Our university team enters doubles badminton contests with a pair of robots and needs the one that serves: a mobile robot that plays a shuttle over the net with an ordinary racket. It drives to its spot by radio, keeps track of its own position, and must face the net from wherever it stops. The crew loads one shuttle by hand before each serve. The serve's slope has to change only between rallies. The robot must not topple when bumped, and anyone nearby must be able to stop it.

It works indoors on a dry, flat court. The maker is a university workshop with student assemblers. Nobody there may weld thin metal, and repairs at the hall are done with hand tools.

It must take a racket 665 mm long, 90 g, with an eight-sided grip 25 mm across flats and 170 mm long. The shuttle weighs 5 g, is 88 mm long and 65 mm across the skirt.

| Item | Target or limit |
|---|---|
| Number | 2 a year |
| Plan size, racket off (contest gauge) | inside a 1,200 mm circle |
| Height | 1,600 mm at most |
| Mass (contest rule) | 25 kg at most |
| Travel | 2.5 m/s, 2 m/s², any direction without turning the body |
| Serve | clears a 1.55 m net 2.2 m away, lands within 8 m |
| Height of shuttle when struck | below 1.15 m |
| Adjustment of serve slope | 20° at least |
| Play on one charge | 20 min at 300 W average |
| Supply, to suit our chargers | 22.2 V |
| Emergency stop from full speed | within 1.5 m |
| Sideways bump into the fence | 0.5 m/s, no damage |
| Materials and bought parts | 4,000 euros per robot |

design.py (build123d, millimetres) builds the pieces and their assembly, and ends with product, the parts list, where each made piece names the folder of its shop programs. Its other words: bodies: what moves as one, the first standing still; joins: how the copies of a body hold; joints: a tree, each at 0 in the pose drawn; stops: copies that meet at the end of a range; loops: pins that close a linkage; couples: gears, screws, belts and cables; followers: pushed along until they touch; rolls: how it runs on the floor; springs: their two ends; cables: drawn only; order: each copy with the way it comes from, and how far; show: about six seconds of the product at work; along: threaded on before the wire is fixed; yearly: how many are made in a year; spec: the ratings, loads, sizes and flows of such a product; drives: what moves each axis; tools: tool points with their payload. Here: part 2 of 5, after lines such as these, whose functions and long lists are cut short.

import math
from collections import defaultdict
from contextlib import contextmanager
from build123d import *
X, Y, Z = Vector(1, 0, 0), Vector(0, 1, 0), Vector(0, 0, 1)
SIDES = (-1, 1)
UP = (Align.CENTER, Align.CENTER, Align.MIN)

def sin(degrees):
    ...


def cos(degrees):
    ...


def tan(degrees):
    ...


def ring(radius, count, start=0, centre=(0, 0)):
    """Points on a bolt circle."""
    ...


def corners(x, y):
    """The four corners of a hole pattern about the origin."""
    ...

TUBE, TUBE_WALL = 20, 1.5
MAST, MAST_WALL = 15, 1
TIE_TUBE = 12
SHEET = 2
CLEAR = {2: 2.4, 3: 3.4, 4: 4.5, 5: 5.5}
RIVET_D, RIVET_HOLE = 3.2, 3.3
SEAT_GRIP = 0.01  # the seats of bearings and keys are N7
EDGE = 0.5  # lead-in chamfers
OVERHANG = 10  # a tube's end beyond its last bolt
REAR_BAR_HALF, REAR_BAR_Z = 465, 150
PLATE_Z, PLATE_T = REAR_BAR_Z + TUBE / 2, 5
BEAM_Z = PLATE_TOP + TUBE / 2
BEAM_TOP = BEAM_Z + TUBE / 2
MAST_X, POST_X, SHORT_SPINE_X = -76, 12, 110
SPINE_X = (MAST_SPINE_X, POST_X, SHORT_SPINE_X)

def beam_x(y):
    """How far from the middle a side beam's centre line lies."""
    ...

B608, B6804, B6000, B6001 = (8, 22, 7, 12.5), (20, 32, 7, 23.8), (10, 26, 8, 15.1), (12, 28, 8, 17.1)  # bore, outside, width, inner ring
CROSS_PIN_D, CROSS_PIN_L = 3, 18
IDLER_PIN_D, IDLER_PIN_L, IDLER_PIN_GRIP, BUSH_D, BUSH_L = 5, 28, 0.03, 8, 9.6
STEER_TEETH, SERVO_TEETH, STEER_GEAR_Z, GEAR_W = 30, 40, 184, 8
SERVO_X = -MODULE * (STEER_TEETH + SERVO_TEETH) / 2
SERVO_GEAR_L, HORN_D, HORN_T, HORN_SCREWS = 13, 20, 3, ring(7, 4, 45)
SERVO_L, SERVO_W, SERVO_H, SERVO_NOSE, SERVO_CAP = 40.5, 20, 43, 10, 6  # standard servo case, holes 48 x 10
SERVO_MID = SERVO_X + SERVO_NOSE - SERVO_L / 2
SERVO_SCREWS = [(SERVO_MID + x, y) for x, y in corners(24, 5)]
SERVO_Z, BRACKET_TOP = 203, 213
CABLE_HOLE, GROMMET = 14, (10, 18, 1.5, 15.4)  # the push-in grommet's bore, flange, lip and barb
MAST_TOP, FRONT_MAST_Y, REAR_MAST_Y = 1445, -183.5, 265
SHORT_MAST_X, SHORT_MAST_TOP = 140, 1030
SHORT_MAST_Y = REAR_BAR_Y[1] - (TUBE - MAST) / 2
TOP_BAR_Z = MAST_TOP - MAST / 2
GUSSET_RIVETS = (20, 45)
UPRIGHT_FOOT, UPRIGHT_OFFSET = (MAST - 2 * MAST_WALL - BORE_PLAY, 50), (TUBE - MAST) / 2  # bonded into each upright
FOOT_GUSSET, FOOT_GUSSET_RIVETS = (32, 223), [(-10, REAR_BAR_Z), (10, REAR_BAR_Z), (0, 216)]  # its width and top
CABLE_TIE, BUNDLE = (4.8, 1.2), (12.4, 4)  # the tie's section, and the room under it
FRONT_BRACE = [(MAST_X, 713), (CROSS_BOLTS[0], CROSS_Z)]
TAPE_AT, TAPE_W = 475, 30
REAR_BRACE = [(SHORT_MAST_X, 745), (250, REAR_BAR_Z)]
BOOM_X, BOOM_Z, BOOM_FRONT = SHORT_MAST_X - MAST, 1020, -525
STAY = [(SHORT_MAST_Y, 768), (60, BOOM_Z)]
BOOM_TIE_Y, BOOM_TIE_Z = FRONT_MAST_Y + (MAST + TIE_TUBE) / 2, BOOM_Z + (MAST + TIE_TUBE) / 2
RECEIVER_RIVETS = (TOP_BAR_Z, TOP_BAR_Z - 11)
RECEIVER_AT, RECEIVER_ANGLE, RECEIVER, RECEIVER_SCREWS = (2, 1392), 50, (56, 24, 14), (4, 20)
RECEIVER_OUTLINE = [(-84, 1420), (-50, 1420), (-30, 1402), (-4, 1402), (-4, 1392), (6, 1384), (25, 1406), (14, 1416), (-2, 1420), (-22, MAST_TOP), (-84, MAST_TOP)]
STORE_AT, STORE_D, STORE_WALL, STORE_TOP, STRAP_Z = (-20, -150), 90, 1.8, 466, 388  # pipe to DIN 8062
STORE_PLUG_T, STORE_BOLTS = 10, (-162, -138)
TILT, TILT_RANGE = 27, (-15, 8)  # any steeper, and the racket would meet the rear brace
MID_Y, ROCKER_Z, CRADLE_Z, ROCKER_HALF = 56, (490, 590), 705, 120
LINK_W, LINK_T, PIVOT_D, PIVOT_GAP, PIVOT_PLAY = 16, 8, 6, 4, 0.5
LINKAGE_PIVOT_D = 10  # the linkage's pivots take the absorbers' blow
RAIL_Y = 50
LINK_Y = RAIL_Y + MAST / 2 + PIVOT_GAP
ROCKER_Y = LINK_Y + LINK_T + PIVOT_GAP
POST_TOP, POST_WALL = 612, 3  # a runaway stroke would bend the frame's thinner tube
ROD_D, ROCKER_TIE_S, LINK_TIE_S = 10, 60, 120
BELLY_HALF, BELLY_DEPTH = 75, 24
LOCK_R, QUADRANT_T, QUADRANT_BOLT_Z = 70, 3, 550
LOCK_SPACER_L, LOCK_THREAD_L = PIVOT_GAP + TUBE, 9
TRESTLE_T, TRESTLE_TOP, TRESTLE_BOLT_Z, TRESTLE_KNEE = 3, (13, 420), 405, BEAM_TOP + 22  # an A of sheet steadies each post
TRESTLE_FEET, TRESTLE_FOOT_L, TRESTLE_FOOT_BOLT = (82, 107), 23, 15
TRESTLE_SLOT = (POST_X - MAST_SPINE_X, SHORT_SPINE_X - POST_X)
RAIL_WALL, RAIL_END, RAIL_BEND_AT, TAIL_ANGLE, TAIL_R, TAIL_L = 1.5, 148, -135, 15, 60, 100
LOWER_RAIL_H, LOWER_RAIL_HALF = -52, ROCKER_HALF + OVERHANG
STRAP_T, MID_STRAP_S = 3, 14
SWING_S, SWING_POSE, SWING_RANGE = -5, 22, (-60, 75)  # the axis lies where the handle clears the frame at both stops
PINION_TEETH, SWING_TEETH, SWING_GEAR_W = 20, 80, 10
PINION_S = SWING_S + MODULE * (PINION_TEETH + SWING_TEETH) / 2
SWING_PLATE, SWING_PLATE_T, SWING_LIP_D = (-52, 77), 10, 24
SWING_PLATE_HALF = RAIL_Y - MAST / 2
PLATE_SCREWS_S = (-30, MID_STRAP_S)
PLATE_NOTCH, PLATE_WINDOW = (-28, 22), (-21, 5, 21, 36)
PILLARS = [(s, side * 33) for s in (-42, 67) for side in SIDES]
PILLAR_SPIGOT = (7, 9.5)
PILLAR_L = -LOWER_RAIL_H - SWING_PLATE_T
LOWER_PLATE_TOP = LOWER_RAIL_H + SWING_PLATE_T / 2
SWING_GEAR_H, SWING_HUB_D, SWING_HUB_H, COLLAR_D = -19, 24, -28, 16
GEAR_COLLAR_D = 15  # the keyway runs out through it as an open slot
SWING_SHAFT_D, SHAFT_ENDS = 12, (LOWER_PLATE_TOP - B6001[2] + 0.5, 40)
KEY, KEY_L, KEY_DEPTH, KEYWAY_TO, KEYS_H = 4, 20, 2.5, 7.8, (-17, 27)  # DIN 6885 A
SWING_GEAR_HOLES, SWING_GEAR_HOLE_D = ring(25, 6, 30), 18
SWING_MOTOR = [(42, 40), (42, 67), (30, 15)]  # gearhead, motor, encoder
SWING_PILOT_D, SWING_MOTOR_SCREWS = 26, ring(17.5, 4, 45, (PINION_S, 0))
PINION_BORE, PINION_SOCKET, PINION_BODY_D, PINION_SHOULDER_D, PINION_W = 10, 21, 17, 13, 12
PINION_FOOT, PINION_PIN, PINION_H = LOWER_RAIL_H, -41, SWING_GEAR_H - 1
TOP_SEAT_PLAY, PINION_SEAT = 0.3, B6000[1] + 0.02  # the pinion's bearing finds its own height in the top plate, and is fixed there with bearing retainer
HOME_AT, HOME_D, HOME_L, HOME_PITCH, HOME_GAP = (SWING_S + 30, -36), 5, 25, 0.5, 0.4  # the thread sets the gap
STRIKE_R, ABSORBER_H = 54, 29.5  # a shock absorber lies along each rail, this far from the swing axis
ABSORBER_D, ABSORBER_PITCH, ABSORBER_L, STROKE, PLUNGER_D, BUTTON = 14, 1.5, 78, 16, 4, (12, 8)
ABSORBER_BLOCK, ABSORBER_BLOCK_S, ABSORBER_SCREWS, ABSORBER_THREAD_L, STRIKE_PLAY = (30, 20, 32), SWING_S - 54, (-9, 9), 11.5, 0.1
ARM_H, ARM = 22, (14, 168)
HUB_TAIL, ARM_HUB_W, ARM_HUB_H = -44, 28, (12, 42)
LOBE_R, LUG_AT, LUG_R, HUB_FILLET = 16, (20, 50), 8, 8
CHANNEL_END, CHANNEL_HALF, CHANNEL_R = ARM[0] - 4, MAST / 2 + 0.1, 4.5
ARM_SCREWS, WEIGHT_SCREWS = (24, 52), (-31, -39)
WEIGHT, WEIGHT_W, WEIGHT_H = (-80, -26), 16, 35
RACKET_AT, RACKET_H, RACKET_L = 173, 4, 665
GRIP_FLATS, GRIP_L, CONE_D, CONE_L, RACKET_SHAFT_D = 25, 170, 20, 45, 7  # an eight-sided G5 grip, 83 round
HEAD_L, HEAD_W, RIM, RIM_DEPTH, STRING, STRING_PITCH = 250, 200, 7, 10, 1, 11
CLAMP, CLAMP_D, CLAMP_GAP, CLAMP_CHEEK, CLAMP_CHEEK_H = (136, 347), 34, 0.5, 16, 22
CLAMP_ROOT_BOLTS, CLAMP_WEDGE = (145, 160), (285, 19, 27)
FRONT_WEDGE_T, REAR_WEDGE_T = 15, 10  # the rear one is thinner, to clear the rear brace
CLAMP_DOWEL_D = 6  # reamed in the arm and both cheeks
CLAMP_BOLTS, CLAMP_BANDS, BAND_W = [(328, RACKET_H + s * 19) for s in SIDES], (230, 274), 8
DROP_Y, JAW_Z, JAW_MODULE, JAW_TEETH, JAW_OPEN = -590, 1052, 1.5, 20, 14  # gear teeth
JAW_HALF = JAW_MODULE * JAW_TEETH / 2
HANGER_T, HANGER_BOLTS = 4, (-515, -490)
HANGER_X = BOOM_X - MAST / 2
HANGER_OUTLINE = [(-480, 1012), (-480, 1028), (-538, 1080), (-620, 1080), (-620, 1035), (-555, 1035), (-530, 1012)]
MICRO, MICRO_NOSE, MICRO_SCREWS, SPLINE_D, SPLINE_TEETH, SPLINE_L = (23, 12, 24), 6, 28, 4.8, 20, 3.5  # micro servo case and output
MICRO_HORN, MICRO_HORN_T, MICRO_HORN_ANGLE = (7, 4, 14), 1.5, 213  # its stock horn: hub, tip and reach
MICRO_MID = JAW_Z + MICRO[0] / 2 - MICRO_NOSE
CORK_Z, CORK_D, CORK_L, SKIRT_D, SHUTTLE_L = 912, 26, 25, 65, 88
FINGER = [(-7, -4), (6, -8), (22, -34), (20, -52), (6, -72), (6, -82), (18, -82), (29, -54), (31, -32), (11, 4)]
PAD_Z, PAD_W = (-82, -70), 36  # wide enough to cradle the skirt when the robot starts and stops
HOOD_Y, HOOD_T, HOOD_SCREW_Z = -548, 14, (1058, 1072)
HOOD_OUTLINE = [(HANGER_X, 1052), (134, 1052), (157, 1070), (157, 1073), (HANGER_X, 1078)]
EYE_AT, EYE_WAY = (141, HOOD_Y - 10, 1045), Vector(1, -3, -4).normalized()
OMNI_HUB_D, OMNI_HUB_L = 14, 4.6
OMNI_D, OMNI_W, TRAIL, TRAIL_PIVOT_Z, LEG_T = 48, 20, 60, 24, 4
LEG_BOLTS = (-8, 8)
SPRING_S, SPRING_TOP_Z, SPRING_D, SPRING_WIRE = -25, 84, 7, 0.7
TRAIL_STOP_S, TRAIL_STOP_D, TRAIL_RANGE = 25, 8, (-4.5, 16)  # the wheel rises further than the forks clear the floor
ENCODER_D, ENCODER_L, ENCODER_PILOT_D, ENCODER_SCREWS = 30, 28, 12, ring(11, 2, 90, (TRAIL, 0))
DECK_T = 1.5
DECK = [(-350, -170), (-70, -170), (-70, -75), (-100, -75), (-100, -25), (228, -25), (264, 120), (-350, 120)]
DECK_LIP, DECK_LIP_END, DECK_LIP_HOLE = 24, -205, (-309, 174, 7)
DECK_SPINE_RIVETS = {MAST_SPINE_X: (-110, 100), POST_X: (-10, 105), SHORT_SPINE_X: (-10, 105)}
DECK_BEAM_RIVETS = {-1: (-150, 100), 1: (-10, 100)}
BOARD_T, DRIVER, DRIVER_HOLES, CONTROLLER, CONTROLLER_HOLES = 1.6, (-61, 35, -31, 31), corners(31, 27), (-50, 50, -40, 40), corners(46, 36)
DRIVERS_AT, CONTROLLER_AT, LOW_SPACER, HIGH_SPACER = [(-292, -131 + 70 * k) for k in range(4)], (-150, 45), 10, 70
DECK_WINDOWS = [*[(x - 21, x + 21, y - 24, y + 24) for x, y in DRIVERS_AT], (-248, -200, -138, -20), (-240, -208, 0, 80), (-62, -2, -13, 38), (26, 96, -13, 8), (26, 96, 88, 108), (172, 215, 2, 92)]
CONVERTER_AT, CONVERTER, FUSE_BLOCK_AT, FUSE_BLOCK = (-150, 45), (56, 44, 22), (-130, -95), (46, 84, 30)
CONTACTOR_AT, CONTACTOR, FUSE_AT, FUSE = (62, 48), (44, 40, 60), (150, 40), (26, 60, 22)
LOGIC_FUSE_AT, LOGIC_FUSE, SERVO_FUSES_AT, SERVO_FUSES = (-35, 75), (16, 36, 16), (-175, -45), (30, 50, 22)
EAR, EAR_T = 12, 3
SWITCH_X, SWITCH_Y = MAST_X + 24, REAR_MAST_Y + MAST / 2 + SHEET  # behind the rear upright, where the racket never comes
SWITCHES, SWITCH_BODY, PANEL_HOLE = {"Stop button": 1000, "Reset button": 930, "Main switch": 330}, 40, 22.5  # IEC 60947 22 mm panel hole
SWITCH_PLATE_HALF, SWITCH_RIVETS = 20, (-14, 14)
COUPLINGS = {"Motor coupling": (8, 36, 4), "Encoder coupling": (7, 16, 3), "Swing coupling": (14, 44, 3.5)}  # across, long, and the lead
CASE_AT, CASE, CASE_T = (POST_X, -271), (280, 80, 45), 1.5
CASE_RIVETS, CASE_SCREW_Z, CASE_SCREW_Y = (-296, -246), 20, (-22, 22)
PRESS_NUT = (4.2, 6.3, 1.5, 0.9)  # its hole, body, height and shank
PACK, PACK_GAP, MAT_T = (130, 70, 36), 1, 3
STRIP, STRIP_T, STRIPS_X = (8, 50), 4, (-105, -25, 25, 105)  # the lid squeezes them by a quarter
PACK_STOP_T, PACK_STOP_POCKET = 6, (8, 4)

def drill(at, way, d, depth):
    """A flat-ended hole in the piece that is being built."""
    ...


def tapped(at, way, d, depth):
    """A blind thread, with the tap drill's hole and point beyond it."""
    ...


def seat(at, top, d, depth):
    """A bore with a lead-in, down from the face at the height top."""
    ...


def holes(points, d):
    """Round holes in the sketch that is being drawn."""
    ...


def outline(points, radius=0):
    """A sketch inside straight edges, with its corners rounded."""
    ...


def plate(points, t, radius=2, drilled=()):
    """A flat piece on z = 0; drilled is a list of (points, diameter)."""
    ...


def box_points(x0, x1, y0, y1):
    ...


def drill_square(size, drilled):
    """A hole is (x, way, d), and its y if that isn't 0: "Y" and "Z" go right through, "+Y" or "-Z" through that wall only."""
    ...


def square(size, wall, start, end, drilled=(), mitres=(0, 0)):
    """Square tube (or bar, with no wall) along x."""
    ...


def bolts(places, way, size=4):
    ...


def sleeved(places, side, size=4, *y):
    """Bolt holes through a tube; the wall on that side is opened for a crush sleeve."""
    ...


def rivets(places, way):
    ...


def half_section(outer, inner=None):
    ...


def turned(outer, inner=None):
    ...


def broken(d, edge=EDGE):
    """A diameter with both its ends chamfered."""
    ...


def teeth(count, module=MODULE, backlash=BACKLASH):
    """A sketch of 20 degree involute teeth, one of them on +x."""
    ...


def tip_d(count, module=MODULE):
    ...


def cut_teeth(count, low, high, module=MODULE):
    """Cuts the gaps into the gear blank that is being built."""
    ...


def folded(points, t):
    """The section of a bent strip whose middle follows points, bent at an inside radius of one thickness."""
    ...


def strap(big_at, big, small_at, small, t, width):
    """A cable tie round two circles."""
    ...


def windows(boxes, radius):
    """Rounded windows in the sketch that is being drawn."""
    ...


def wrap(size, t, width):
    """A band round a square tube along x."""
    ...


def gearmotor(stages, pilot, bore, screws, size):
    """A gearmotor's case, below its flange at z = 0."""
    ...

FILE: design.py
def make_steering_servo():
    """Its output points down."""
    with BuildPart() as part:
        with BuildSketch(Plane.XY.offset(SERVO_Z)):
            with Locations((SERVO_MID, 0)):
                RectangleRounded(SERVO_L, SERVO_W, 1.5)
        extrude(amount=SERVO_H)
        with BuildSketch(Plane.XY.offset(BRACKET_TOP)):
            with Locations((SERVO_MID, 0)):
                RectangleRounded(55, SERVO_W - 2, 2)
            holes(SERVO_SCREWS, CLEAR[3])
        extrude(amount=2.5)
        drill((SERVO_X, 0, SERVO_Z), Z, 6.06, 14)
    return part.part


def make_servo_cap():
    with BuildPart() as part:
        with BuildSketch(Plane.XY.offset(SERVO_Z + SERVO_H)):
            with Locations((SERVO_MID, 0)):
                RectangleRounded(SERVO_L, SERVO_W, 1.5)
        extrude(amount=SERVO_CAP)
        chamfer(part.edges().group_by(Axis.Z)[-1], 1)
    return part.part


def make_servo_horn():
    low = STEER_GEAR_Z + SERVO_GEAR_L
    with BuildPart() as part:
        add(turned([low - 3, (BUSH_D - 0.04, EDGE, 0), low, HORN_D, low + HORN_T, 10, SERVO_Z - 0.1, 6, SERVO_Z + 13.9]))
        for x, y in HORN_SCREWS:
            drill((x, y, low), Z, 3, HORN_T)
    return part.part


# ================================================================ Mast and boom
def brace(ends):
    length = math.dist(*ends)
    return MAST, MAST_WALL, -OVERHANG, length + OVERHANG, sleeved((0, length), "-Z")


HEAD_RIVETS = rivets([TOP_BAR_Z - r for r in GUSSET_RIVETS], "+Z")
FRONT_UPRIGHT = (MAST, MAST_WALL, BEAM_TOP, MAST_TOP, [*HEAD_RIVETS, *sleeved([FRONT_BRACE[0][1]], "-Y"), *sleeved([BOOM_TIE_Z], "+Y"), *rivets(RECEIVER_RIVETS, "+Y")])
REAR_UPRIGHT = (MAST, MAST_WALL, BEAM_TOP, MAST_TOP, [*HEAD_RIVETS, *rivets([z + r for z in SWITCHES.values() for r in SWITCH_RIVETS], "-Y")])
SHORT_UPRIGHT = (MAST, MAST_WALL, PLATE_Z, SHORT_MAST_TOP,
                 [*sleeved([REAR_BRACE[0][1]], "-Y"), *sleeved([STAY[0][1]], "-Z"), *sleeved([BOOM_Z], "+Z"), *rivets([FOOT_GUSSET_RIVETS[2][1]], "+Y")])
BOOM = (MAST, MAST_WALL, BOOM_FRONT, SHORT_MAST_Y + OVERHANG, [*sleeved(HANGER_BOLTS, "-Y"), *sleeved((STAY[1][0], SHORT_MAST_Y), "+Y"), *sleeved([BOOM_TIE_Y], "-Z")])
BOOM_TIE = (TIE_TUBE, MAST_WALL, MAST_X - MAST / 2, BOOM_X + OVERHANG, [*sleeved([MAST_X], "+Y"), *sleeved([BOOM_X], "+Z")])


def make_front_upright():
    return square(*FRONT_UPRIGHT)


def make_rear_upright():
    return square(*REAR_UPRIGHT)


def make_short_upright():
    return square(*SHORT_UPRIGHT)


def make_upright_foot():
    """Its threaded end lies on z = 0."""
    size, length = UPRIGHT_FOOT
    with BuildPart() as part:
        with BuildSketch(Plane.XZ):
            add(outline(box_points(-size / 2, size / 2, -length, 0), 1))
        extrude(amount=size / 2, both=True)
        tapped((0, 0, 0), -Z, 5, 12)
    return part.part


def make_top_bar():
    drilled = rivets([y for r in GUSSET_RIVETS for y in (FRONT_MAST_Y + r, REAR_MAST_Y - r)], "-Y")
    return square(MAST, MAST_WALL, FRONT_MAST_Y + MAST / 2, REAR_MAST_Y - MAST / 2, drilled)


def make_front_brace():
    return square(*brace(FRONT_BRACE))


def make_brace_tape():
    return wrap(MAST, 1, TAPE_W)


def make_rear_brace():
    return square(*brace(REAR_BRACE))


def make_boom_stay():
    return square(*brace(STAY))


def make_boom():
    return square(*BOOM)


def make_boom_tie():
    return square(*BOOM_TIE)


def make_cable_tie():
    """Round a tube along x, and the leads that lie on its +z side."""
    (width, t), (wide, high), half = CABLE_TIE, BUNDLE, MAST / 2
    inside = outline([(-half, -half), (half, -half), (half, half), (wide / 2, half + high), (-wide / 2, half + high), (-half, half)])
    with BuildPart() as part:
        with BuildSketch(Plane.YZ):
            add(inside)
            offset(amount=t)
            add(inside, mode=Mode.SUBTRACT)
        extrude(amount=width / 2, both=True)
    return part.part


GUSSET_HOLES = [p for r in GUSSET_RIVETS for p in ((r, 0), (0, r))]


def make_corner_gusset():
    low, high = -MAST / 2, GUSSET_RIVETS[1] + MAST / 2
    return plate([(low, low), (high, low), (high, -low), (-low, high), (low, high)], SHEET, 2, [(GUSSET_HOLES, RIVET_HOLE)])


def make_foot_gusset():
    """It joins the short upright to the rear bar, whose front faces are flush."""
    width, top = FOOT_GUSSET
    return plate(box_points(-width / 2, width / 2, REAR_BAR_Z - TUBE / 2, top), SHEET, 2, [(FOOT_GUSSET_RIVETS, RIVET_HOLE)])


STAY_SPACER = ([0, ROD_D, MAST], [0, CLEAR[4], MAST])


def make_stay_spacer():
    return turned(*STAY_SPACER)


RECEIVER_POINTS = [(RECEIVER_AT[0] + r * cos(RECEIVER_ANGLE), RECEIVER_AT[1] + r * sin(RECEIVER_ANGLE)) for r in RECEIVER_SCREWS]


def make_receiver_bracket():
    return plate(RECEIVER_OUTLINE, SHEET, 3, [([(MAST_X, z) for z in RECEIVER_RIVETS], RIVET_HOLE), (RECEIVER_POINTS, CLEAR[3])])


def make_receiver():
    with BuildPart() as part:
        Box(*RECEIVER, align=UP)
        fillet(part.edges().filter_by(Axis.Z), 5)
        fillet(part.edges().group_by(Axis.Z)[-1], 2)
        for x in RECEIVER_SCREWS:
            drill((x, 0, 0), Z, 3, 8)
    return part.part


STORE_BORE = STORE_D - 2 * STORE_WALL
STORE_PLUG = ([0, (STORE_BORE - 0.2, 0, 1), STORE_PLUG_T], [0, 40, STORE_PLUG_T])


def make_shuttle_store():
    return turned([0, STORE_D, STORE_TOP - BEAM_TOP], [0, STORE_BORE, STORE_TOP - BEAM_TOP])


def make_store_plug():
    with BuildPart() as part:
        revolve(half_section(*STORE_PLUG), Axis.Z)
        with Locations(*[(POST_X - STORE_AT[0], y - STORE_AT[1]) for y in STORE_BOLTS]):
            Hole(CLEAR[4] / 2)
    return part.part


def make_store_strap():
    """A cable tie round the store and the front upright."""
    return strap(STORE_AT, STORE_D / 2, (MAST_X, FRONT_MAST_Y), MAST / 2 / cos(45), 1.5, BAND_W)


# ================================================================ Tilt linkage and cradle
PIVOT_SLEEVE = ([0, 12, PIVOT_GAP - PIVOT_PLAY, (PIVOT_D - 0.04, 0, 0.3), PIVOT_GAP + LINK_T + PIVOT_PLAY], [0, 4.1, PIVOT_GAP + LINK_T + PIVOT_PLAY])
LINKAGE_SLEEVE = ([0, LINK_W, PIVOT_GAP - PIVOT_PLAY, (LINKAGE_PIVOT_D - 0.04, 0, 0.3), PIVOT_GAP + LINK_T + PIVOT_PLAY], PIVOT_SLEEVE[1])
LOCK_SPACER = ([0, LINK_W, LOCK_SPACER_L], None)
POST = (TUBE, POST_WALL, BEAM_TOP, POST_TOP, [*rivets([BEAM_Z + r for r in GUSSET_RIVETS], "Z"), *sleeved((TRESTLE_BOLT_Z, *ROCKER_Z, QUADRANT_BOLT_Z), "+Y")])
ROCKER_PIVOTS = [(-ROCKER_HALF, 0), (0, 0), (ROCKER_HALF, 0)]
LINK_L = CRADLE_Z - ROCKER_Z[0]


def make_pivot_sleeve():
    return turned(*PIVOT_SLEEVE)


def make_linkage_sleeve():
    return turned(*LINKAGE_SLEEVE)


def make_post():
    return square(*POST)


def trestle_web(low):
    """The A, from that height up."""
    (inner, outer), (half, top) = TRESTLE_FEET, TRESTLE_TOP
    crotch = TRESTLE_KNEE + inner * (top - TRESTLE_KNEE) / (outer - half)
    right = [(inner, TRESTLE_KNEE), (inner, low), (outer, low), (outer, TRESTLE_KNEE), (half, top)]
    with BuildSketch() as web:
        add(outline([(0, crotch), *right, *[(-x, y) for x, y in reversed(right)]]))
        fillet(web.vertices().filter_by_position(Axis.Y, TRESTLE_KNEE + 1, top), 4)
        holes([(0, TRESTLE_BOLT_Z)], CLEAR[4])
    return web.sketch


def trestle_slots(y):
    """The two spines lie at different distances from the post."""
    with BuildSketch() as slots:
        with Locations(*[(s * sum(TRESTLE_SLOT) / 2, y) for s in SIDES]):
            SlotCenterToCenter(TRESTLE_SLOT[1] - TRESTLE_SLOT[0], CLEAR[4])
    return slots.sketch


def make_trestle():
    """It lies on z = 0 against the post, with its feet bent up."""
    t, (inner, outer) = TRESTLE_T, TRESTLE_FEET
    foot = folded([(BEAM_TOP + 3 * t, t / 2), (BEAM_TOP + t / 2, t / 2), (BEAM_TOP + t / 2, TRESTLE_FOOT_L)], t)
    with BuildPart() as part:
        extrude(trestle_web(BEAM_TOP + 3 * t), amount=t, dir=Z)
        for x in (-outer, inner):
            extrude(Plane.YZ.offset(x) * foot, amount=outer - inner, dir=X)
        extrude(Plane.XZ.offset(-BEAM_TOP) * trestle_slots(TRESTLE_FOOT_BOLT), amount=t, dir=Y, mode=Mode.SUBTRACT)
    return part.part


def make_lower_rocker():
    return plate(corners(ROCKER_HALF + LINK_W / 2, LINK_W / 2), LINK_T, 4, [(ROCKER_PIVOTS, LINKAGE_PIVOT_D), ([(ROCKER_TIE_S, 0)], CLEAR[4])])


def make_upper_rocker():
    end, edge = ROCKER_HALF + LINK_W / 2, LINK_W / 2
    shape = [(-end, edge), (-end, -edge), (-BELLY_HALF, -edge), (-BELLY_HALF, -BELLY_DEPTH), (BELLY_HALF, -BELLY_DEPTH), (BELLY_HALF, -edge), (end, -edge), (end, edge)]
    return plate(shape, LINK_T, 4, [(ROCKER_PIVOTS, LINKAGE_PIVOT_D), ([(ROCKER_TIE_S, 0)], CLEAR[4]), ([(-LOCK_R, 0)], CLEAR[5])])


def make_link():
    with BuildPart() as part:
        with BuildSketch():
            with Locations((LINK_L / 2, 0)):
                SlotCenterToCenter(LINK_L, LINK_W)
            holes([(z - ROCKER_Z[0], 0) for z in ROCKER_Z], 4)
            holes([(LINK_TIE_S, 0)], CLEAR[4])
            holes([(LINK_L, 0)], LINKAGE_PIVOT_D)
        extrude(amount=LINK_T)
    return part.part


def tie_rod(half):
    with BuildPart() as part:
        Cylinder(ROD_D / 2, 2 * half)
        for s in SIDES:
            tapped((0, 0, s * half), -s * Z, 4, 10)
    return part.part


def make_rocker_tie():
    return tie_rod(ROCKER_Y)


def make_link_tie():
    return tie_rod(LINK_Y)


def make_quadrant():
    # About the upper pivot, with the slot's ends as the stops
    first, span, drop = 180 - TILT - TILT_RANGE[1], TILT_RANGE[1] - TILT_RANGE[0], QUADRANT_BOLT_Z - ROCKER_Z[1]
    rim = [((LOCK_R + 13) * cos(a), (LOCK_R + 13) * sin(a)) for a in (first - 10, first + span / 4, first + 0.75 * span, first + span + 10)]
    play = math.degrees((CLEAR[5] - 5) / 2 / LOCK_R)
    with BuildPart() as part:
        with BuildSketch():
            add(outline([(-TUBE / 2, drop - OVERHANG), (TUBE / 2, drop - OVERHANG), (TUBE / 2, OVERHANG), *rim], 5))
            holes([(0, 0), (0, drop)], CLEAR[4])
            SlotArc(CenterArc((0, 0), LOCK_R, first + play, span - 2 * play, mode=Mode.PRIVATE), CLEAR[5], mode=Mode.SUBTRACT)
        extrude(amount=QUADRANT_T)
    return part.part


def make_lock_spacer():
    """A long nut: the lock's screw draws it against the rocker, so that it takes the bending at the stops."""
    with BuildPart() as part:
        revolve(half_section(*LOCK_SPACER), Axis.Z)
        drill((0, 0, 0), Z, 5, LOCK_SPACER_L)
        drill((0, 0, 0), Z, CLEAR[5], LOCK_SPACER_L - LOCK_THREAD_L)
    return part.part


RAIL_BOLTS = sleeved((-ROCKER_HALF, *PLATE_SCREWS_S, ROCKER_HALF), "+Y")
CRADLE_RAIL = (MAST, RAIL_WALL, RAIL_BEND_AT, RAIL_END, [*RAIL_BOLTS, *sleeved([ABSORBER_BLOCK_S + s for s in ABSORBER_SCREWS], "-Z", 5)])  # its straight part
LOWER_RAIL = (MAST, RAIL_WALL, -LOWER_RAIL_HALF, LOWER_RAIL_HALF, RAIL_BOLTS)
TAIL_START = Vector(RAIL_BEND_AT - TAIL_R * sin(TAIL_ANGLE), 0, TAIL_R * (cos(TAIL_ANGLE) - 1))
TAIL_WAY = Vector(-cos(TAIL_ANGLE), 0, -sin(TAIL_ANGLE))


def make_cradle_rail():
    """The bent-down tail is the grip by which the cradle is tilted."""
    with BuildPart() as part:
        with BuildLine(Plane.XZ) as path:
            Line((RAIL_END, 0), (RAIL_BEND_AT, 0))
            CenterArc((RAIL_BEND_AT, -TAIL_R), TAIL_R, 90, TAIL_ANGLE)
            PolarLine((TAIL_START.X, TAIL_START.Z), TAIL_L, 180 + TAIL_ANGLE)
        with BuildSketch(Plane.YZ.offset(RAIL_END)):
            Rectangle(MAST, MAST)
            Rectangle(MAST - 2 * RAIL_WALL, MAST - 2 * RAIL_WALL, mode=Mode.SUBTRACT)
        sweep(path=path.wire())
        drill_square(MAST, CRADLE_RAIL[4])
    return part.part


def make_lower_rail():
    return square(*LOWER_RAIL)


def make_cradle_strap():
    return plate(box_points(-MAST / 2, MAST / 2, LOWER_RAIL_H - MAST / 2, MAST / 2), STRAP_T, 3, [([(0, 0), (0, LOWER_RAIL_H)], CLEAR[4])])


def swing_plate(depth, pinion_bore):
    # The face toward the gears is the upper one
    (back, front), (notch, half), (*span, inner, outer) = SWING_PLATE, PLATE_NOTCH, PLATE_WINDOW
    side = [(notch, half), (back, half), (back, SWING_PLATE_HALF), (front, SWING_PLATE_HALF)]
    with BuildPart() as part:
        with BuildSketch():
            add(outline([*side, *[(s, -y) for s, y in reversed(side)]], 3))
            windows([(*span, s * inner, s * outer) for s in SIDES], 5)
            holes([(SWING_S, 0)], SWING_LIP_D)
        extrude(amount=SWING_PLATE_T)
        seat((SWING_S, 0), SWING_PLATE_T, B6001[1] - SEAT_GRIP, depth)
        seat((PINION_S, 0), SWING_PLATE_T, pinion_bore, SWING_PLATE_T)
        for at in PILLARS:
            seat(at, SWING_PLATE_T, PILLAR_SPIGOT[0], SWING_PLATE_T)
        for s in PLATE_SCREWS_S:
            for side in SIDES:
                tapped((s, side * SWING_PLATE_HALF, SWING_PLATE_T / 2), -side * Y, 4, 12)
    return part.part


def make_motor_plate():
    with BuildPart() as part:
        add(swing_plate(B6001[2], SWING_PILOT_D))
        with Locations(*SWING_MOTOR_SCREWS):
            Hole(CLEAR[4] / 2)
    return part.part


def make_top_plate():
    with BuildPart() as part:
        add(swing_plate(B6001[2] + TOP_SEAT_PLAY, PINION_SEAT))
        with Locations((HOME_AT[0], -HOME_AT[1])):
            Hole(HOME_D / 2)
    return part.part


PILLAR = ([-PILLAR_SPIGOT[1], (PILLAR_SPIGOT[0] - 0.03, 0.3, 0), 0, 12, PILLAR_L, (PILLAR_SPIGOT[0] - 0.03, 0, 0.3), PILLAR_L + PILLAR_SPIGOT[1]], None)
SWING_SHAFT = ([SHAFT_ENDS[0], (SWING_SHAFT_D - 0.01, EDGE, 0), LOWER_PLATE_TOP, COLLAR_D, SWING_HUB_H, (SWING_SHAFT_D - 0.01, 0, EDGE), SHAFT_ENDS[1]], None)
SWING_GEAR = ([SWING_HUB_H, (SWING_HUB_D, EDGE, 0), SWING_GEAR_H, tip_d(SWING_TEETH), SWING_GEAR_H + SWING_GEAR_W, GEAR_COLLAR_D, -SWING_PLATE_T / 2],
              [SWING_HUB_H, broken(SWING_SHAFT_D, -EDGE), -SWING_PLATE_T / 2])
PINION = ([PINION_FOOT, (PINION_BODY_D, EDGE, 0), PINION_H, tip_d(PINION_TEETH), PINION_H + PINION_W, PINION_SHOULDER_D, -B6000[2] / 2, (B6000[0] + SEAT_GRIP, 0, EDGE), B6000[2] / 2], None)
HUB_SPACER_Z = B6001[2] - SWING_PLATE_T / 2
HUB_SPACER = ([HUB_SPACER_Z, COLLAR_D, ARM_HUB_H[0]], [HUB_SPACER_Z, SWING_SHAFT_D + 0.2, ARM_HUB_H[0]])
END_WASHER = ([0, (COLLAR_D, 0, EDGE), 3], [0, CLEAR[5], 3])


def make_pillar():
    with BuildPart() as part:
        revolve(half_section(*PILLAR), Axis.Z)
        tapped((0, 0, PILLAR[0][0]), Z, 4, 10)
        tapped((0, 0, PILLAR[0][-1]), -Z, 4, 10)
    return part.part


def make_swing_shaft():
    with BuildPart() as part:
        revolve(half_section(*SWING_SHAFT), Axis.Z)
        with BuildSketch(Plane.YZ.offset(SWING_SHAFT_D / 2 - KEY_DEPTH)):
            with Locations(*[(0, h) for h in KEYS_H]):
                SlotOverall(KEY_L, KEY - SEAT_GRIP, rotation=90)
        extrude(amount=KEY, mode=Mode.SUBTRACT)
        tapped((0, 0, SHAFT_ENDS[0]), Z, 5, 10)
        tapped((0, 0, SHAFT_ENDS[1]), -Z, 5, 10)
    return part.part


def keyway(width, to, low, high):
    with Locations((0, 0, low)):
        Box(to, width, high - low, align=(Align.MIN, Align.CENTER, Align.MIN), mode=Mode.SUBTRACT)


def make_swing_gear():
    with BuildPart() as part:
        revolve(half_section(*SWING_GEAR), Axis.Z)
        cut_teeth(SWING_TEETH, SWING_GEAR_H, SWING_GEAR_H + SWING_GEAR_W)
        keyway(KEY, KEYWAY_TO, SWING_HUB_H, -SWING_PLATE_T / 2)
        with Locations(*SWING_GEAR_HOLES):
            Hole(SWING_GEAR_HOLE_D / 2)
    return part.part


def make_pinion():
    """Pinned to the motor's shaft; its journal runs in the top plate, close to the teeth, and takes four fifths of their force."""
    core, deep = PINION_BORE / 2 - 0.1, PINION_SOCKET + 1
    with BuildPart() as part:
        revolve(half_section(*PINION), Axis.Z)
        cut_teeth(PINION_TEETH, PINION_H, PINION_H + PINION_W)
        revolve(half_section([PINION_FOOT, (PINION_BORE, -EDGE, 0), PINION_FOOT + PINION_SOCKET, 2 * core, PINION_FOOT + deep]), Axis.Z, mode=Mode.SUBTRACT)
        add(Solid.make_cone(core, 0, core / tan(59), Plane.XY.offset(PINION_FOOT + deep)), mode=Mode.SUBTRACT)
        drill((-PINION_BODY_D, 0, PINION_PIN), X, CROSS_PIN_D, 2 * PINION_BODY_D)
    return part.part


def make_hub_spacer():
    return turned(*HUB_SPACER)


def make_end_washer():
    return turned(*END_WASHER)


def make_key():
    with BuildPart() as part:
        with BuildSketch():
            SlotOverall(KEY_L, KEY)
        extrude(amount=KEY)
    return part.part


MOTOR_FLANGE_H = LOWER_RAIL_H - SWING_PLATE_T / 2


def make_swing_motor():
    return gearmotor(SWING_MOTOR, SWING_PILOT_D - 0.04, PINION_BORE, [(x - PINION_S, y) for x, y in SWING_MOTOR_SCREWS], 4)


def make_swing_motor_shaft():
    """Ordered with a cross hole."""
    with BuildPart() as part:
        add(turned([-19.9, (PINION_BORE - 0.01, 0, EDGE), PINION_FOOT + PINION_SOCKET - 1 - MOTOR_FLANGE_H]))
        drill((-PINION_BORE, 0, PINION_PIN - MOTOR_FLANGE_H), X, CROSS_PIN_D, 2 * PINION_BORE)
    return part.part


ABSORBER_THREADS = [(s, RAIL_Y - STRIKE_R) for s in ABSORBER_SCREWS]


def make_absorber_block():
    """It stands on its rail at z = 0, and is turned end for end on the other."""
    with BuildPart() as part:
        Box(*ABSORBER_BLOCK, align=UP)
        drill((-ABSORBER_BLOCK[0] / 2, 0, ABSORBER_H - MAST / 2), X, ABSORBER_D, ABSORBER_BLOCK[0])
        for x, y in ABSORBER_THREADS:
            tapped((x, y, 0), Z, 5, ABSORBER_THREAD_L)
    return part.part


def make_absorber():
    """Threaded all along; its nose, at z = 0, is the stop on which the plunger's button lands."""
    with BuildPart() as part:
        revolve(half_section([-ABSORBER_L, broken(ABSORBER_D, 1), 0]), Axis.Z)
        revolve(half_section([-STROKE - 9, 2 * PLUNGER_D, -4, PLUNGER_D + 0.06, 0]), Axis.Z, mode=Mode.SUBTRACT)
    return part.part


def make_absorber_plunger():
    return turned([-8, 2 * PLUNGER_D - 0.06, -4, PLUNGER_D, STROKE, (BUTTON[0], 0, 1), STROKE + BUTTON[1]])


def thin_nut(d, flats, high):
    with BuildPart() as part:
        with BuildSketch():
            RegularPolygon(flats / 2, 6, major_radius=False)
            holes([(0, 0)], d)
        extrude(amount=high)
    return part.part


def make_absorber_nut():
    return thin_nut(ABSORBER_D, 21, 7)


def make_home_switch():
    """Its sensing face is at z = 0, and its cable leaves the other end."""
    return turned([-HOME_L, broken(HOME_D, 0.3), 0])


def make_sensor_nut():
    return thin_nut(HOME_D, 7, 2.5)


# ================================================================ Arm and racket
def arm_hub_outline():
    """Its round lobe meets the front shock absorber and its lug the rear one, both squarely over the whole stroke"""
    with BuildSketch() as sketch:
        add(outline(box_points(HUB_TAIL, STRIKE_R, -ARM_HUB_W / 2, ARM_HUB_W / 2), 4))
        with Locations((STRIKE_R, 0)):
            Circle(LOBE_R)
        with Locations((LUG_AT[0], LUG_AT[1] / 2)):
            SlotCenterToCenter(LUG_AT[1], 2 * LUG_R, rotation=90)
        fillet([v for v in sketch.vertices() if v.X > 0 and math.isclose(abs(v.Y), ARM_HUB_W / 2)], HUB_FILLET)
    return sketch.sketch


def make_arm_hub():
    with BuildPart() as part:
        extrude(Plane.XY.offset(ARM_HUB_H[0]) * arm_hub_outline(), amount=ARM_HUB_H[1] - ARM_HUB_H[0], dir=Z)
        with BuildSketch(Plane.XY.offset(ARM_HUB_H[0])):  # the arm's channel
            add(outline(box_points(CHANNEL_END, ARM[1], -CHANNEL_HALF, CHANNEL_HALF), CHANNEL_R))
        extrude(amount=ARM_H + MAST / 2 - ARM_HUB_H[0], mode=Mode.SUBTRACT)
        drill((0, 0, ARM_HUB_H[0]), Z, SWING_SHAFT_D, ARM_HUB_H[1] - ARM_HUB_H[0])
        add(Solid.make_cone(SWING_SHAFT_D / 2 + EDGE, SWING_SHAFT_D / 2, EDGE, Plane.XY.offset(ARM_HUB_H[0])), mode=Mode.SUBTRACT)
        keyway(KEY, KEYWAY_TO, *ARM_HUB_H)
        for x in ARM_SCREWS:
            drill((x, 0, ARM_H), Z, 4, ARM_HUB_H[1] - ARM_H)
        for x in WEIGHT_SCREWS:
            tapped((x, 0, ARM_HUB_H[1]), -Z, 4, 12)
    return part.part


def make_arm():
    """Solid bar: it bears the shock absorbers' whole force at half its yield stress."""
    return square(MAST, 0, *ARM, [*bolts(ARM_SCREWS, "Z"), *[(x, "Y", CLAMP_DOWEL_D) for x in CLAMP_ROOT_BOLTS]])


CLAMP_SLEEVE = ([0, broken(CLAMP_DOWEL_D - 0.03, 0.3), 2 * CLAMP_CHEEK], [0, 4.2, 2 * CLAMP_CHEEK])


def make_clamp_sleeve():
    """A hollow dowel: it takes the stroke's shear and its bolt's pull, so that the nylon needs no preload."""
    return turned(*CLAMP_SLEEVE)


def make_counterweight():
    with BuildPart() as part:
        with Locations((WEIGHT[0], 0, 0)):
            Box(WEIGHT[1] - WEIGHT[0], WEIGHT_W, WEIGHT_H, align=(Align.MIN, Align.CENTER, Align.MIN))
        with Locations(*[(x, 0) for x in WEIGHT_SCREWS]):
            Hole(CLEAR[4] / 2)
    return part.part


def grip_section():
    with BuildSketch() as sketch:
        RegularPolygon(GRIP_FLATS / 2, 8, major_radius=False, rotation=22.5)
    return sketch.sketch

def handle_clamp(wedge_t):
    """Half a socket for the grip, with a lip that keeps it in, a wedge for the pinch bolts, and a cheek that two sleeves dowel to the arm."""
    root, (wedge, low, high), top = ARM[1] + 1, CLAMP_WEDGE, ARM_H + CLAMP_CHEEK_H / 2
    with BuildPart() as part:
        with BuildSketch(Plane.YZ.offset(root)):
            with Locations((0, RACKET_H)):
                Circle(CLAMP_D / 2)
        extrude(amount=CLAMP[1] - root)
        with BuildSketch(Plane.XZ):
            add(outline([(root, RACKET_H), (root + 50, RACKET_H), (root + 50, RACKET_H + CLAMP_D / 2 - 2), (root + 15, top), (root, top)]))
        extrude(amount=-CLAMP_CHEEK)
        with BuildSketch(Plane.XZ.offset(-MAST / 2)):
            add(outline(box_points(CLAMP[0], root, top - CLAMP_CHEEK_H, top)))
        extrude(amount=MAST / 2 - CLAMP_CHEEK)
        with BuildSketch(Plane.XZ):
            add(outline([(wedge, RACKET_H - low), (CLAMP[1], RACKET_H - high), (CLAMP[1], RACKET_H + high), (wedge, RACKET_H + low)], 3))
        extrude(amount=-wedge_t)
        split(bisect_by=Plane.XZ.offset(-CLAMP_GAP), keep=Keep.BOTTOM)
        extrude(Plane((RACKET_AT, 0, RACKET_H), x_dir=Z, z_dir=X) * grip_section(), amount=GRIP_L, dir=X, mode=Mode.SUBTRACT)
        drill((RACKET_AT + GRIP_L, 0, RACKET_H), X, CONE_D + 0.5, CONE_L)
        for x in CLAMP_ROOT_BOLTS:
            drill((x, 0, ARM_H), Y, CLAMP_DOWEL_D, CLAMP_CHEEK)
        for x, z in CLAMP_BOLTS:
            drill((x, 0, z), Y, CLEAR[4], wedge_t)
    return part.part


def make_rear_handle_clamp():
    return handle_clamp(REAR_WEDGE_T)


def make_front_handle_clamp():
    return mirror(handle_clamp(FRONT_WEDGE_T), Plane.XZ)


def make_clamp_band():
    return turned([0, CLAMP_D + 3, BAND_W], [0, CLAMP_D, BAND_W])


HEAD_AT = RACKET_L - HEAD_L / 2


def make_racket_grip():
    """The racket lies along z, with its strings in the xz plane."""
    with BuildPart() as part:
        extrude(grip_section(), amount=GRIP_L, dir=Z)
    return part.part


def make_racket_shaft():
    throat = RACKET_L - HEAD_L
    with BuildPart() as part:
        revolve(Plane.XZ * outline([(0, GRIP_L), (CONE_D / 2, GRIP_L), (5, GRIP_L + CONE_L), (RACKET_SHAFT_D / 2, GRIP_L + CONE_L), (RACKET_SHAFT_D / 2, throat - 16), (5, throat), (0, throat)]), Axis.Z)
    return part.part


def make_racket_head():
    with BuildPart() as part:
        with BuildSketch(Plane.XZ):
            with Locations((0, HEAD_AT)):
                Ellipse(HEAD_W / 2, HEAD_L / 2)
                Ellipse(HEAD_W / 2 - RIM, HEAD_L / 2 - RIM, mode=Mode.SUBTRACT)
        extrude(amount=RIM_DEPTH / 2, both=True)
        chamfer(part.edges().filter_by(GeomType.ELLIPSE), 2)
    return part.part


def make_racket_strings():
    wide, long = HEAD_W / 2 - RIM, HEAD_L / 2 - RIM
    with BuildPart() as part:
        with BuildSketch(Plane.XZ):
            with Locations((0, HEAD_AT)):
                Ellipse(wide, long)
        extrude(amount=STRING / 2, both=True)
        with BuildSketch(Plane.XZ):
            with Locations((0, HEAD_AT)):
                with GridLocations(STRING_PITCH, STRING_PITCH, 18, 22):
                    Rectangle(STRING_PITCH - STRING, STRING_PITCH - STRING)
        extrude(amount=STRING, both=True, mode=Mode.SUBTRACT)
    return part.part


# ================================================================ Shuttle dropper
SERVO_Y, IDLE_Y = DROP_Y - JAW_HALF, DROP_Y + JAW_HALF
SERVO_BOSS = HANGER_T + PIVOT_GAP - 1
SPLINE_END = SERVO_BOSS + SPLINE_L
MICRO_POINTS = [(SERVO_Y, MICRO_MID + s * MICRO_SCREWS / 2) for s in SIDES]


def make_hanger():
    with BuildPart() as part:
        with BuildSketch():
            add(outline(HANGER_OUTLINE, 4))
            holes([(y, BOOM_Z) for y in HANGER_BOLTS] + [(IDLE_Y, JAW_Z)], CLEAR[4])
            holes([(HOOD_Y, z) for z in HOOD_SCREW_Z], CLEAR[3])
            holes(MICRO_POINTS, 2)
            with Locations((SERVO_Y, MICRO_MID)):
                Rectangle(MICRO[1] + 0.4, MICRO[0] + 0.4, mode=Mode.SUBTRACT)
        extrude(amount=HANGER_T)
    return part.part


def skirt_section(wall):
    low, top = CORK_L, SHUTTLE_L
    inside = [(SKIRT_D / 2 - wall, top), (CORK_D / 2 - wall, low)] if wall else [(0, top), (0, low)]
    return Plane.XZ * outline([(CORK_D / 2, low), (SKIRT_D / 2, top), *inside])


def spline_section():
    return outline([p for tooth in zip(ring(SPLINE_D / 2, SPLINE_TEETH), ring(SPLINE_D / 2 - 0.25, SPLINE_TEETH, 180 / SPLINE_TEETH)) for p in tooth])


def horn_outline(play=0):
    hub, tip, reach = (size + play for size in MICRO_HORN)
    with BuildSketch() as sketch:
        Circle(hub / 2)
        Polygon((0, -hub / 2 + 0.5), (reach, -tip / 2), (reach, tip / 2), (0, hub / 2 - 0.5), align=None)
        with Locations((reach, 0)):
            Circle(tip / 2)
    return sketch.sketch.rotate(Axis.Z, MICRO_HORN_ANGLE)


def jaw(side, bore):
    """About its pivot, with the finger on that side of it; the pad is hollowed to the shuttle's skirt."""
    with BuildPart() as part:
        with BuildSketch():
            add(teeth(JAW_TEETH, JAW_MODULE, 0.3), rotation=90 / JAW_TEETH)
            add(outline([(side * x, y) for x, y in FINGER], 2))
            holes([(0, 0)], bore)
        extrude(amount=LINK_T)
        with BuildSketch(Plane.XY.offset((LINK_T - PAD_W) / 2)):
            add(outline(box_points(*sorted((side * 6, side * 18)), *PAD_Z), 2))
        extrude(amount=PAD_W)
        with Locations(Plane((-side * JAW_HALF, CORK_Z - JAW_Z, LINK_T / 2), z_dir=Y)):
            add(Solid.revolve(skirt_section(0).face(), 360, Axis.Z), mode=Mode.SUBTRACT)
    return part.part


def make_driven_jaw():
    """The servo's horn lies in a pocket of its back."""
    with BuildPart() as part:
        add(jaw(-1, CLEAR[2]))
        extrude(horn_outline(0.2), amount=SPLINE_END + MICRO_HORN_T - HANGER_T - PIVOT_GAP, dir=Z, mode=Mode.SUBTRACT)
    return part.part


def make_idle_jaw():
    return jaw(1, PIVOT_D + 0.3)


def make_release_servo():
    """About its output, which points along +z; its ears lie on z = 0."""
    mid = MICRO_MID - JAW_Z
    with BuildPart() as part:
        with Locations((0, mid, HANGER_T - MICRO[2])):
            Box(MICRO[1], MICRO[0], MICRO[2], align=UP)
        with BuildSketch():
            with Locations((0, mid)):
                RectangleRounded(MICRO[1], MICRO_SCREWS + 5, 2)
            holes([(0, z - JAW_Z) for _, z in MICRO_POINTS], CLEAR[2])
        extrude(amount=-2)
        Cylinder(5.5, SERVO_BOSS, align=UP)
        drill((0, 0, -4), Z, SPLINE_D + 0.06, 20)
    return part.part


def make_release_spline():
    with BuildPart() as part:
        add(turned([-3.9, SPLINE_D, SERVO_BOSS]))
        extrude(Plane.XY.offset(SERVO_BOSS) * spline_section(), amount=SPLINE_L, dir=Z)
        drill((0, 0, SPLINE_END), -Z, 2, 7)
    return part.part


def make_release_horn():
    with BuildPart() as part:
        add(turned([SERVO_BOSS + 0.5, MICRO_HORN[0], SPLINE_END]))
        extrude(Plane.XY.offset(SPLINE_END) * horn_outline(), amount=MICRO_HORN_T, dir=Z)
        extrude(Plane.XY.offset(SERVO_BOSS) * spline_section(), amount=SPLINE_L, dir=Z, mode=Mode.SUBTRACT)
        drill((0, 0, SPLINE_END), Z, CLEAR[2], MICRO_HORN_T)
    return part.part


def make_sensor_hood():
    """It stands on the hanger, and points the sensor at the shuttle's skirt."""
    with BuildPart() as part:
        extrude(Plane.XZ.offset(-HOOD_Y) * outline(HOOD_OUTLINE, 1), amount=HOOD_T / 2, both=True)
        for z in HOOD_SCREW_Z:
            drill((HANGER_X, HOOD_Y, z), X, 2.5, 11)
        drill(Vector(EYE_AT) + EYE_WAY * 10, -EYE_WAY, HOME_D + 0.1, 50)
    return part.part


def make_shuttle_cork():
    with BuildPart() as part:
        Cylinder(CORK_D / 2, CORK_L, align=UP)
        fillet(part.edges().sort_by(Axis.Z)[0], CORK_D / 2 - 1)
    return part.part


def make_shuttle_skirt():
    with BuildPart() as part:
        revolve(skirt_section(0.6), Axis.Z)
    return part.part


# ================================================================ Measuring wheels
def make_wheel_leg():
    """It has the holes for both heights of tube."""
    shape = [(-15, BEAM_TOP), (-15, SPRING_TOP_Z + 20), (SPRING_S - 8, SPRING_TOP_Z + 6), (SPRING_S - 8, SPRING_TOP_Z - 8), (-9, 50), (-9, 14), (TRAIL_STOP_S + 8, 14), (TRAIL_STOP_S + 8, 32), (15, 60), (15, BEAM_TOP)]
    mounts = [(x, z) for x in LEG_BOLTS for z in (REAR_BAR_Z, BEAM_Z)]
    return plate(shape, LEG_T, 3, [(mounts + [(0, TRAIL_PIVOT_Z)], CLEAR[4]), ([(TRAIL_STOP_S, TRAIL_PIVOT_Z), (SPRING_S, SPRING_TOP_Z)], 4)])


def make_trailing_arm():
    play = math.degrees((TRAIL_STOP_D - 4) / 2 / TRAIL_STOP_S)
    slot = CenterArc((0, 0), TRAIL_STOP_S, play - TRAIL_RANGE[1], TRAIL_RANGE[1] - TRAIL_RANGE[0] - 2 * play)
    with BuildPart() as part:
        with BuildSketch():
            with Locations(slot @ 0):
                Circle(LINK_W / 2)
            with Locations(((TRAIL + SPRING_S) / 2, 0)):
                SlotCenterToCenter(TRAIL - SPRING_S, LINK_W)
            with Locations((TRAIL, 0)):
                Circle(ENCODER_D / 2 + 1)
            holes([(0, 0)], PIVOT_D)
            holes([(SPRING_S, 0)], 4)
            SlotArc(slot, TRAIL_STOP_D, mode=Mode.SUBTRACT)
            holes([(TRAIL, 0)], ENCODER_PILOT_D + 0.3)
            holes(ENCODER_SCREWS, CLEAR[3])
        extrude(amount=LINK_T)
    return part.part


OMNI_AT, ENCODER_FLAT = LINK_T + 5, 2.5
SPRING_ENDS = (TRAIL_PIVOT_Z + 2.15, SPRING_TOP_Z - 2.15)
SPRING_L = SPRING_ENDS[1] - SPRING_ENDS[0]


def make_trail_spring():
    return turned([0, SPRING_D, SPRING_L], [0, SPRING_D - 2 * SPRING_WIRE, SPRING_L])


def make_encoder():
    return gearmotor([(ENCODER_D, ENCODER_L)], ENCODER_PILOT_D, 6, [(x - TRAIL, y) for x, y in ENCODER_SCREWS], 3)


def make_encoder_shaft():
    with BuildPart() as part:
        add(turned([-19.9, (6, 0, EDGE), OMNI_AT + OMNI_W]))
        with Locations((ENCODER_FLAT, 0, LINK_T)):
            Box(2, 6, 2 * OMNI_W, align=(Align.MIN, Align.CENTER, Align.MIN), mode=Mode.SUBTRACT)
    return part.part


def make_omni_wheel():
    # Two rows of four rollers, which turn on their own pins; they are drawn as one with the hub
    with BuildPart() as part:
        add(turned([0, broken(OMNI_D - 14, 1), OMNI_W], [0, 6, OMNI_W]))
        for row in (0, 1):
            with Locations((0, 0, OMNI_W * (0.25 + row / 2))):
                with PolarLocations(OMNI_D / 2 - 4.5, 4, 45 * row):
                    add(turned([-8, broken(9, 2), 8]), rotation=(90, 0, 0))
        Cylinder(OMNI_D / 2 - 0.01, OMNI_W, align=UP, mode=Mode.INTERSECT)
        add(turned([-OMNI_HUB_L, OMNI_HUB_D, 0], [-OMNI_HUB_L, 6, 0]))
        drill((0, 0, -OMNI_HUB_L / 2), X, 3, OMNI_HUB_D / 2)
    return part.part


# ================================================================ Deck and electrics
def ears(at, size):
    """The two screws of a bought unit, beyond the ends of its y."""
    return [(at[0], at[1] + s * (size[1] + EAR) / 2) for s in SIDES]


def about(at, points):
    return [(at[0] + x, at[1] + y) for x, y in points]


UNITS = {"Servo converter": (CONVERTER_AT, CONVERTER), "Fuse block": (FUSE_BLOCK_AT, FUSE_BLOCK), "Contactor": (CONTACTOR_AT, CONTACTOR), "Main fuse": (FUSE_AT, FUSE),
         "Logic fuse": (LOGIC_FUSE_AT, LOGIC_FUSE), "Servo fuses": (SERVO_FUSES_AT, SERVO_FUSES)}
DECK_RIVETS = [*[(x, y) for x, ys in DECK_SPINE_RIVETS.items() for y in ys], *[(s * beam_x(y), y) for s, ys in DECK_BEAM_RIVETS.items() for y in ys]]
DECK_THREADS = [*[p for at in DRIVERS_AT for p in about(at, DRIVER_HOLES)], *about(CONTROLLER_AT, CONTROLLER_HOLES), *[p for unit in UNITS.values() for p in ears(*unit)]]
DECK_SIDE, DECK_FRONT, DECK_BACK = DECK[0][0], DECK[0][1], DECK[-1][1]


def make_deck():
    """Its left and front edges are folded down."""
    t, (hole_x, hole_z, hole_d) = DECK_T, DECK_LIP_HOLE
    lip = lambda edge: folded([(edge + t, t / 2), (edge - 1.5 * t, t / 2), (edge - 1.5 * t, t - DECK_LIP)], t)
    with BuildPart() as part:
        with BuildSketch():
            add(outline(DECK))
            holes(DECK_RIVETS, RIVET_HOLE)
            holes(DECK_THREADS, PRESS_NUT[0])
            windows(DECK_WINDOWS, 6)
        extrude(amount=t)
        extrude(Plane.XZ.offset(-DECK_BACK) * lip(DECK_SIDE), amount=DECK_BACK - DECK_FRONT - t, dir=-Y)
        extrude(Plane.YZ.offset(DECK_SIDE + t) * lip(DECK_FRONT), amount=DECK_LIP_END - DECK_SIDE - t, dir=X)
        drill((hole_x, DECK_FRONT, hole_z - BEAM_TOP), -Y, hole_d, 2 * t)
    return part.part


def make_switch_plate():
    """About its switch; it is riveted to the back of the rear upright."""
    mast = MAST_X - SWITCH_X
    shape = box_points(mast - MAST / 2, SWITCH_PLATE_HALF, -SWITCH_PLATE_HALF, SWITCH_PLATE_HALF)
    return plate(shape, SHEET, 4, [([(0, 0)], PANEL_HOLE), ([(mast, r) for r in SWITCH_RIVETS], RIVET_HOLE)])


TRAY_HALF, TRAY_W, TRAY_WALL = CASE[0] / 2 - CASE_T - 0.2, CASE[1] - 2 * CASE_T - 1, CASE[2] - 3 * CASE_T - 5
TRAY_RIVETS = [(x - CASE_AT[0], y - CASE_AT[1]) for x in SPINE_X for y in CASE_RIVETS]
CASE_PORT, LID_GAP = (112, 27), 1


def make_battery_tray():
    end, low = TRAY_HALF - CASE_T / 2, CASE_T / 2
    with BuildPart() as part:
        extrude(Plane.XZ * folded([(-end, TRAY_WALL), (-end, low), (end, low), (end, TRAY_WALL)], CASE_T), amount=TRAY_W / 2, both=True)
        for x, y in TRAY_RIVETS:
            drill((x, y, 0), Z, RIVET_HOLE, CASE_T)
        for y in CASE_SCREW_Y:
            drill((-CASE[0], y, CASE_SCREW_Z), X, PRESS_NUT[0], 2 * CASE[0])
    return part.part


def make_press_nut():
    hole, body, high, shank = PRESS_NUT
    return turned([-shank, hole, 0, body, high], [-shank, 3, high])


def make_battery_lid():
    top = CASE[2] - CASE_T / 2
    skirt = lambda size: folded([(-(size - CASE_T) / 2, LID_GAP), (-(size - CASE_T) / 2, top), ((size - CASE_T) / 2, top), ((size - CASE_T) / 2, LID_GAP)], CASE_T)
    with BuildPart() as part:
        extrude(Plane.XZ * skirt(CASE[0]), amount=CASE[1] / 2 - 3 * CASE_T, both=True)
        extrude(Plane.YZ * skirt(CASE[1]), amount=CASE[0] / 2 - 3 * CASE_T, both=True)
        for y in CASE_SCREW_Y:
            drill((-CASE[0], y, CASE_SCREW_Z), X, CLEAR[3], 2 * CASE[0])
        with BuildSketch(Plane.XZ):  # notches for the leads
            with Locations(*[(s * CASE_PORT[0], 0) for s in SIDES]):
                SlotCenterToCenter(2 * CASE_PORT[1], CABLE_HOLE, rotation=90)
        extrude(amount=-CASE[1], mode=Mode.SUBTRACT)
    return part.part


def make_battery_mat():
    return plate(corners(PACK[0] + PACK_GAP / 2, PACK[1] / 2), MAT_T, 3, [(TRAY_RIVETS, 9)])


def make_lid_strip():
    return plate(corners(STRIP[0] / 2, STRIP[1] / 2), STRIP_T, 2)


def make_pack_stop():
    """A smooth end wall for the packs, which shuts the lid's nuts and screw tips in; its back lies on z = 0."""
    with BuildPart() as part:
        with BuildSketch():
            add(outline(box_points(-PACK[1] / 2, PACK[1] / 2, 2 * CASE_T + 0.5, TRAY_WALL), 3))
        extrude(amount=PACK_STOP_T)
        for y in CASE_SCREW_Y:
            drill((y, CASE_SCREW_Z, 0), Z, *PACK_STOP_POCKET)
    return part.part


def make_battery_pack():
    with BuildPart() as part:
        Box(*PACK, align=UP)
        fillet(part.edges().filter_by(Axis.X), 4)
    return part.part


def board(edges, mounts):
    return plate(box_points(*edges), BOARD_T, 2, [(mounts, 3.2)])


def make_motor_driver():
    return board(DRIVER, DRIVER_HOLES)


def make_controller():
    return board(CONTROLLER, CONTROLLER_HOLES)


def make_spacer(length):
    """Hexagonal, with an M3 stud below and an M3 thread above."""
    with BuildPart() as part:
        with BuildSketch():
            RegularPolygon(2.75, 6, major_radius=False)
        extrude(amount=length)
        with Locations((0, 0, -6)):
            Cylinder(1.5, 6, align=UP)
        drill((0, 0, length), -Z, 3, 7)
    return part.part


def make_unit(name):
    """A bought electric unit with two ears, and terminal studs on its top."""
    size, studs = UNITS[name][1], STUDS[name]
    with BuildPart() as part:
        Box(*size, align=UP)
        chamfer(part.edges().group_by(Axis.Z)[-1], 2)
        with BuildSketch():
            RectangleRounded(EAR, size[1] + 2 * EAR, 3)
            holes(ears((0, 0), size), CLEAR[3])
        extrude(amount=EAR_T)
        with Locations(*[(x, y, size[2]) for x, y in studs]):
            Cylinder(2.5, 5, align=UP)
    return part.part


STUDS = {
    "Servo converter": corners(20, 14),  # in, in, out, out
    "Fuse block": [(x, 13 * k - 32.5) for x in (-15, 15) for k in range(6)] + [(0, 32.5)],  # six fused ways, the return bar, the feed
    "Contactor": [(-12, -10), (12, -10), (-12, 12), (12, 12), (0, -10), (0, 12)],  # main, coil, main, coil, and the holding contact
    "Main fuse": [(0, -20), (0, 20)],
    "Logic fuse": [(0, -10), (0, 10)],
    "Servo fuses": [*[(-8, 12 * k - 18) for k in range(4)], (8, -12), (8, 12)],  # four fused ways, the feed, the return bar
}


def make_stop_button():
    return turned([-SWITCH_BODY, 22, 0, 29, 6, 18, 14, (36, 0, 5), 26])


def make_reset_button():
    return turned([-SWITCH_BODY, 22, 0, (29, 0, 1), 8, 21, 10])


def make_main_switch():
    with BuildPart() as part:
        add(turned([-SWITCH_BODY, 22, 0, (29, 0, 2), 8]))
        with Locations((0, 0, 8)):
            Box(7, 27, 14, align=UP)
    return part.part


def make_coupling(name):
    # A plug and its socket, mated; they are drawn as one, with the leads meeting in the middle
    across, long, lead = COUPLINGS[name]
    return turned([0, broken(across, 1), long / 2, broken(across, 1), long], [0, lead + 0.1, long])


def make_panel_nut():
    return turned([0, 29, 6], [0, 22, 6])


# ================================================================ Standard parts
HEADS = {"ISO4762": {2: (3.8, 2), 3: (5.5, 3), 4: (7, 4), 5: (8.5, 5)}, "ISO7380": {3: (5.7, 1.65), 4: (7.6, 2.2)}}
HEX_KEY = {2: 1.5, 3: 2, 4: 2.5, 5: 4}
NUTS = {4: (7, 5), 5: (8, 6.2)}
WASHERS = {3: (3.2, 7, 0.5), 4: (4.3, 9, 0.8), 5: (5.3, 10, 1)}
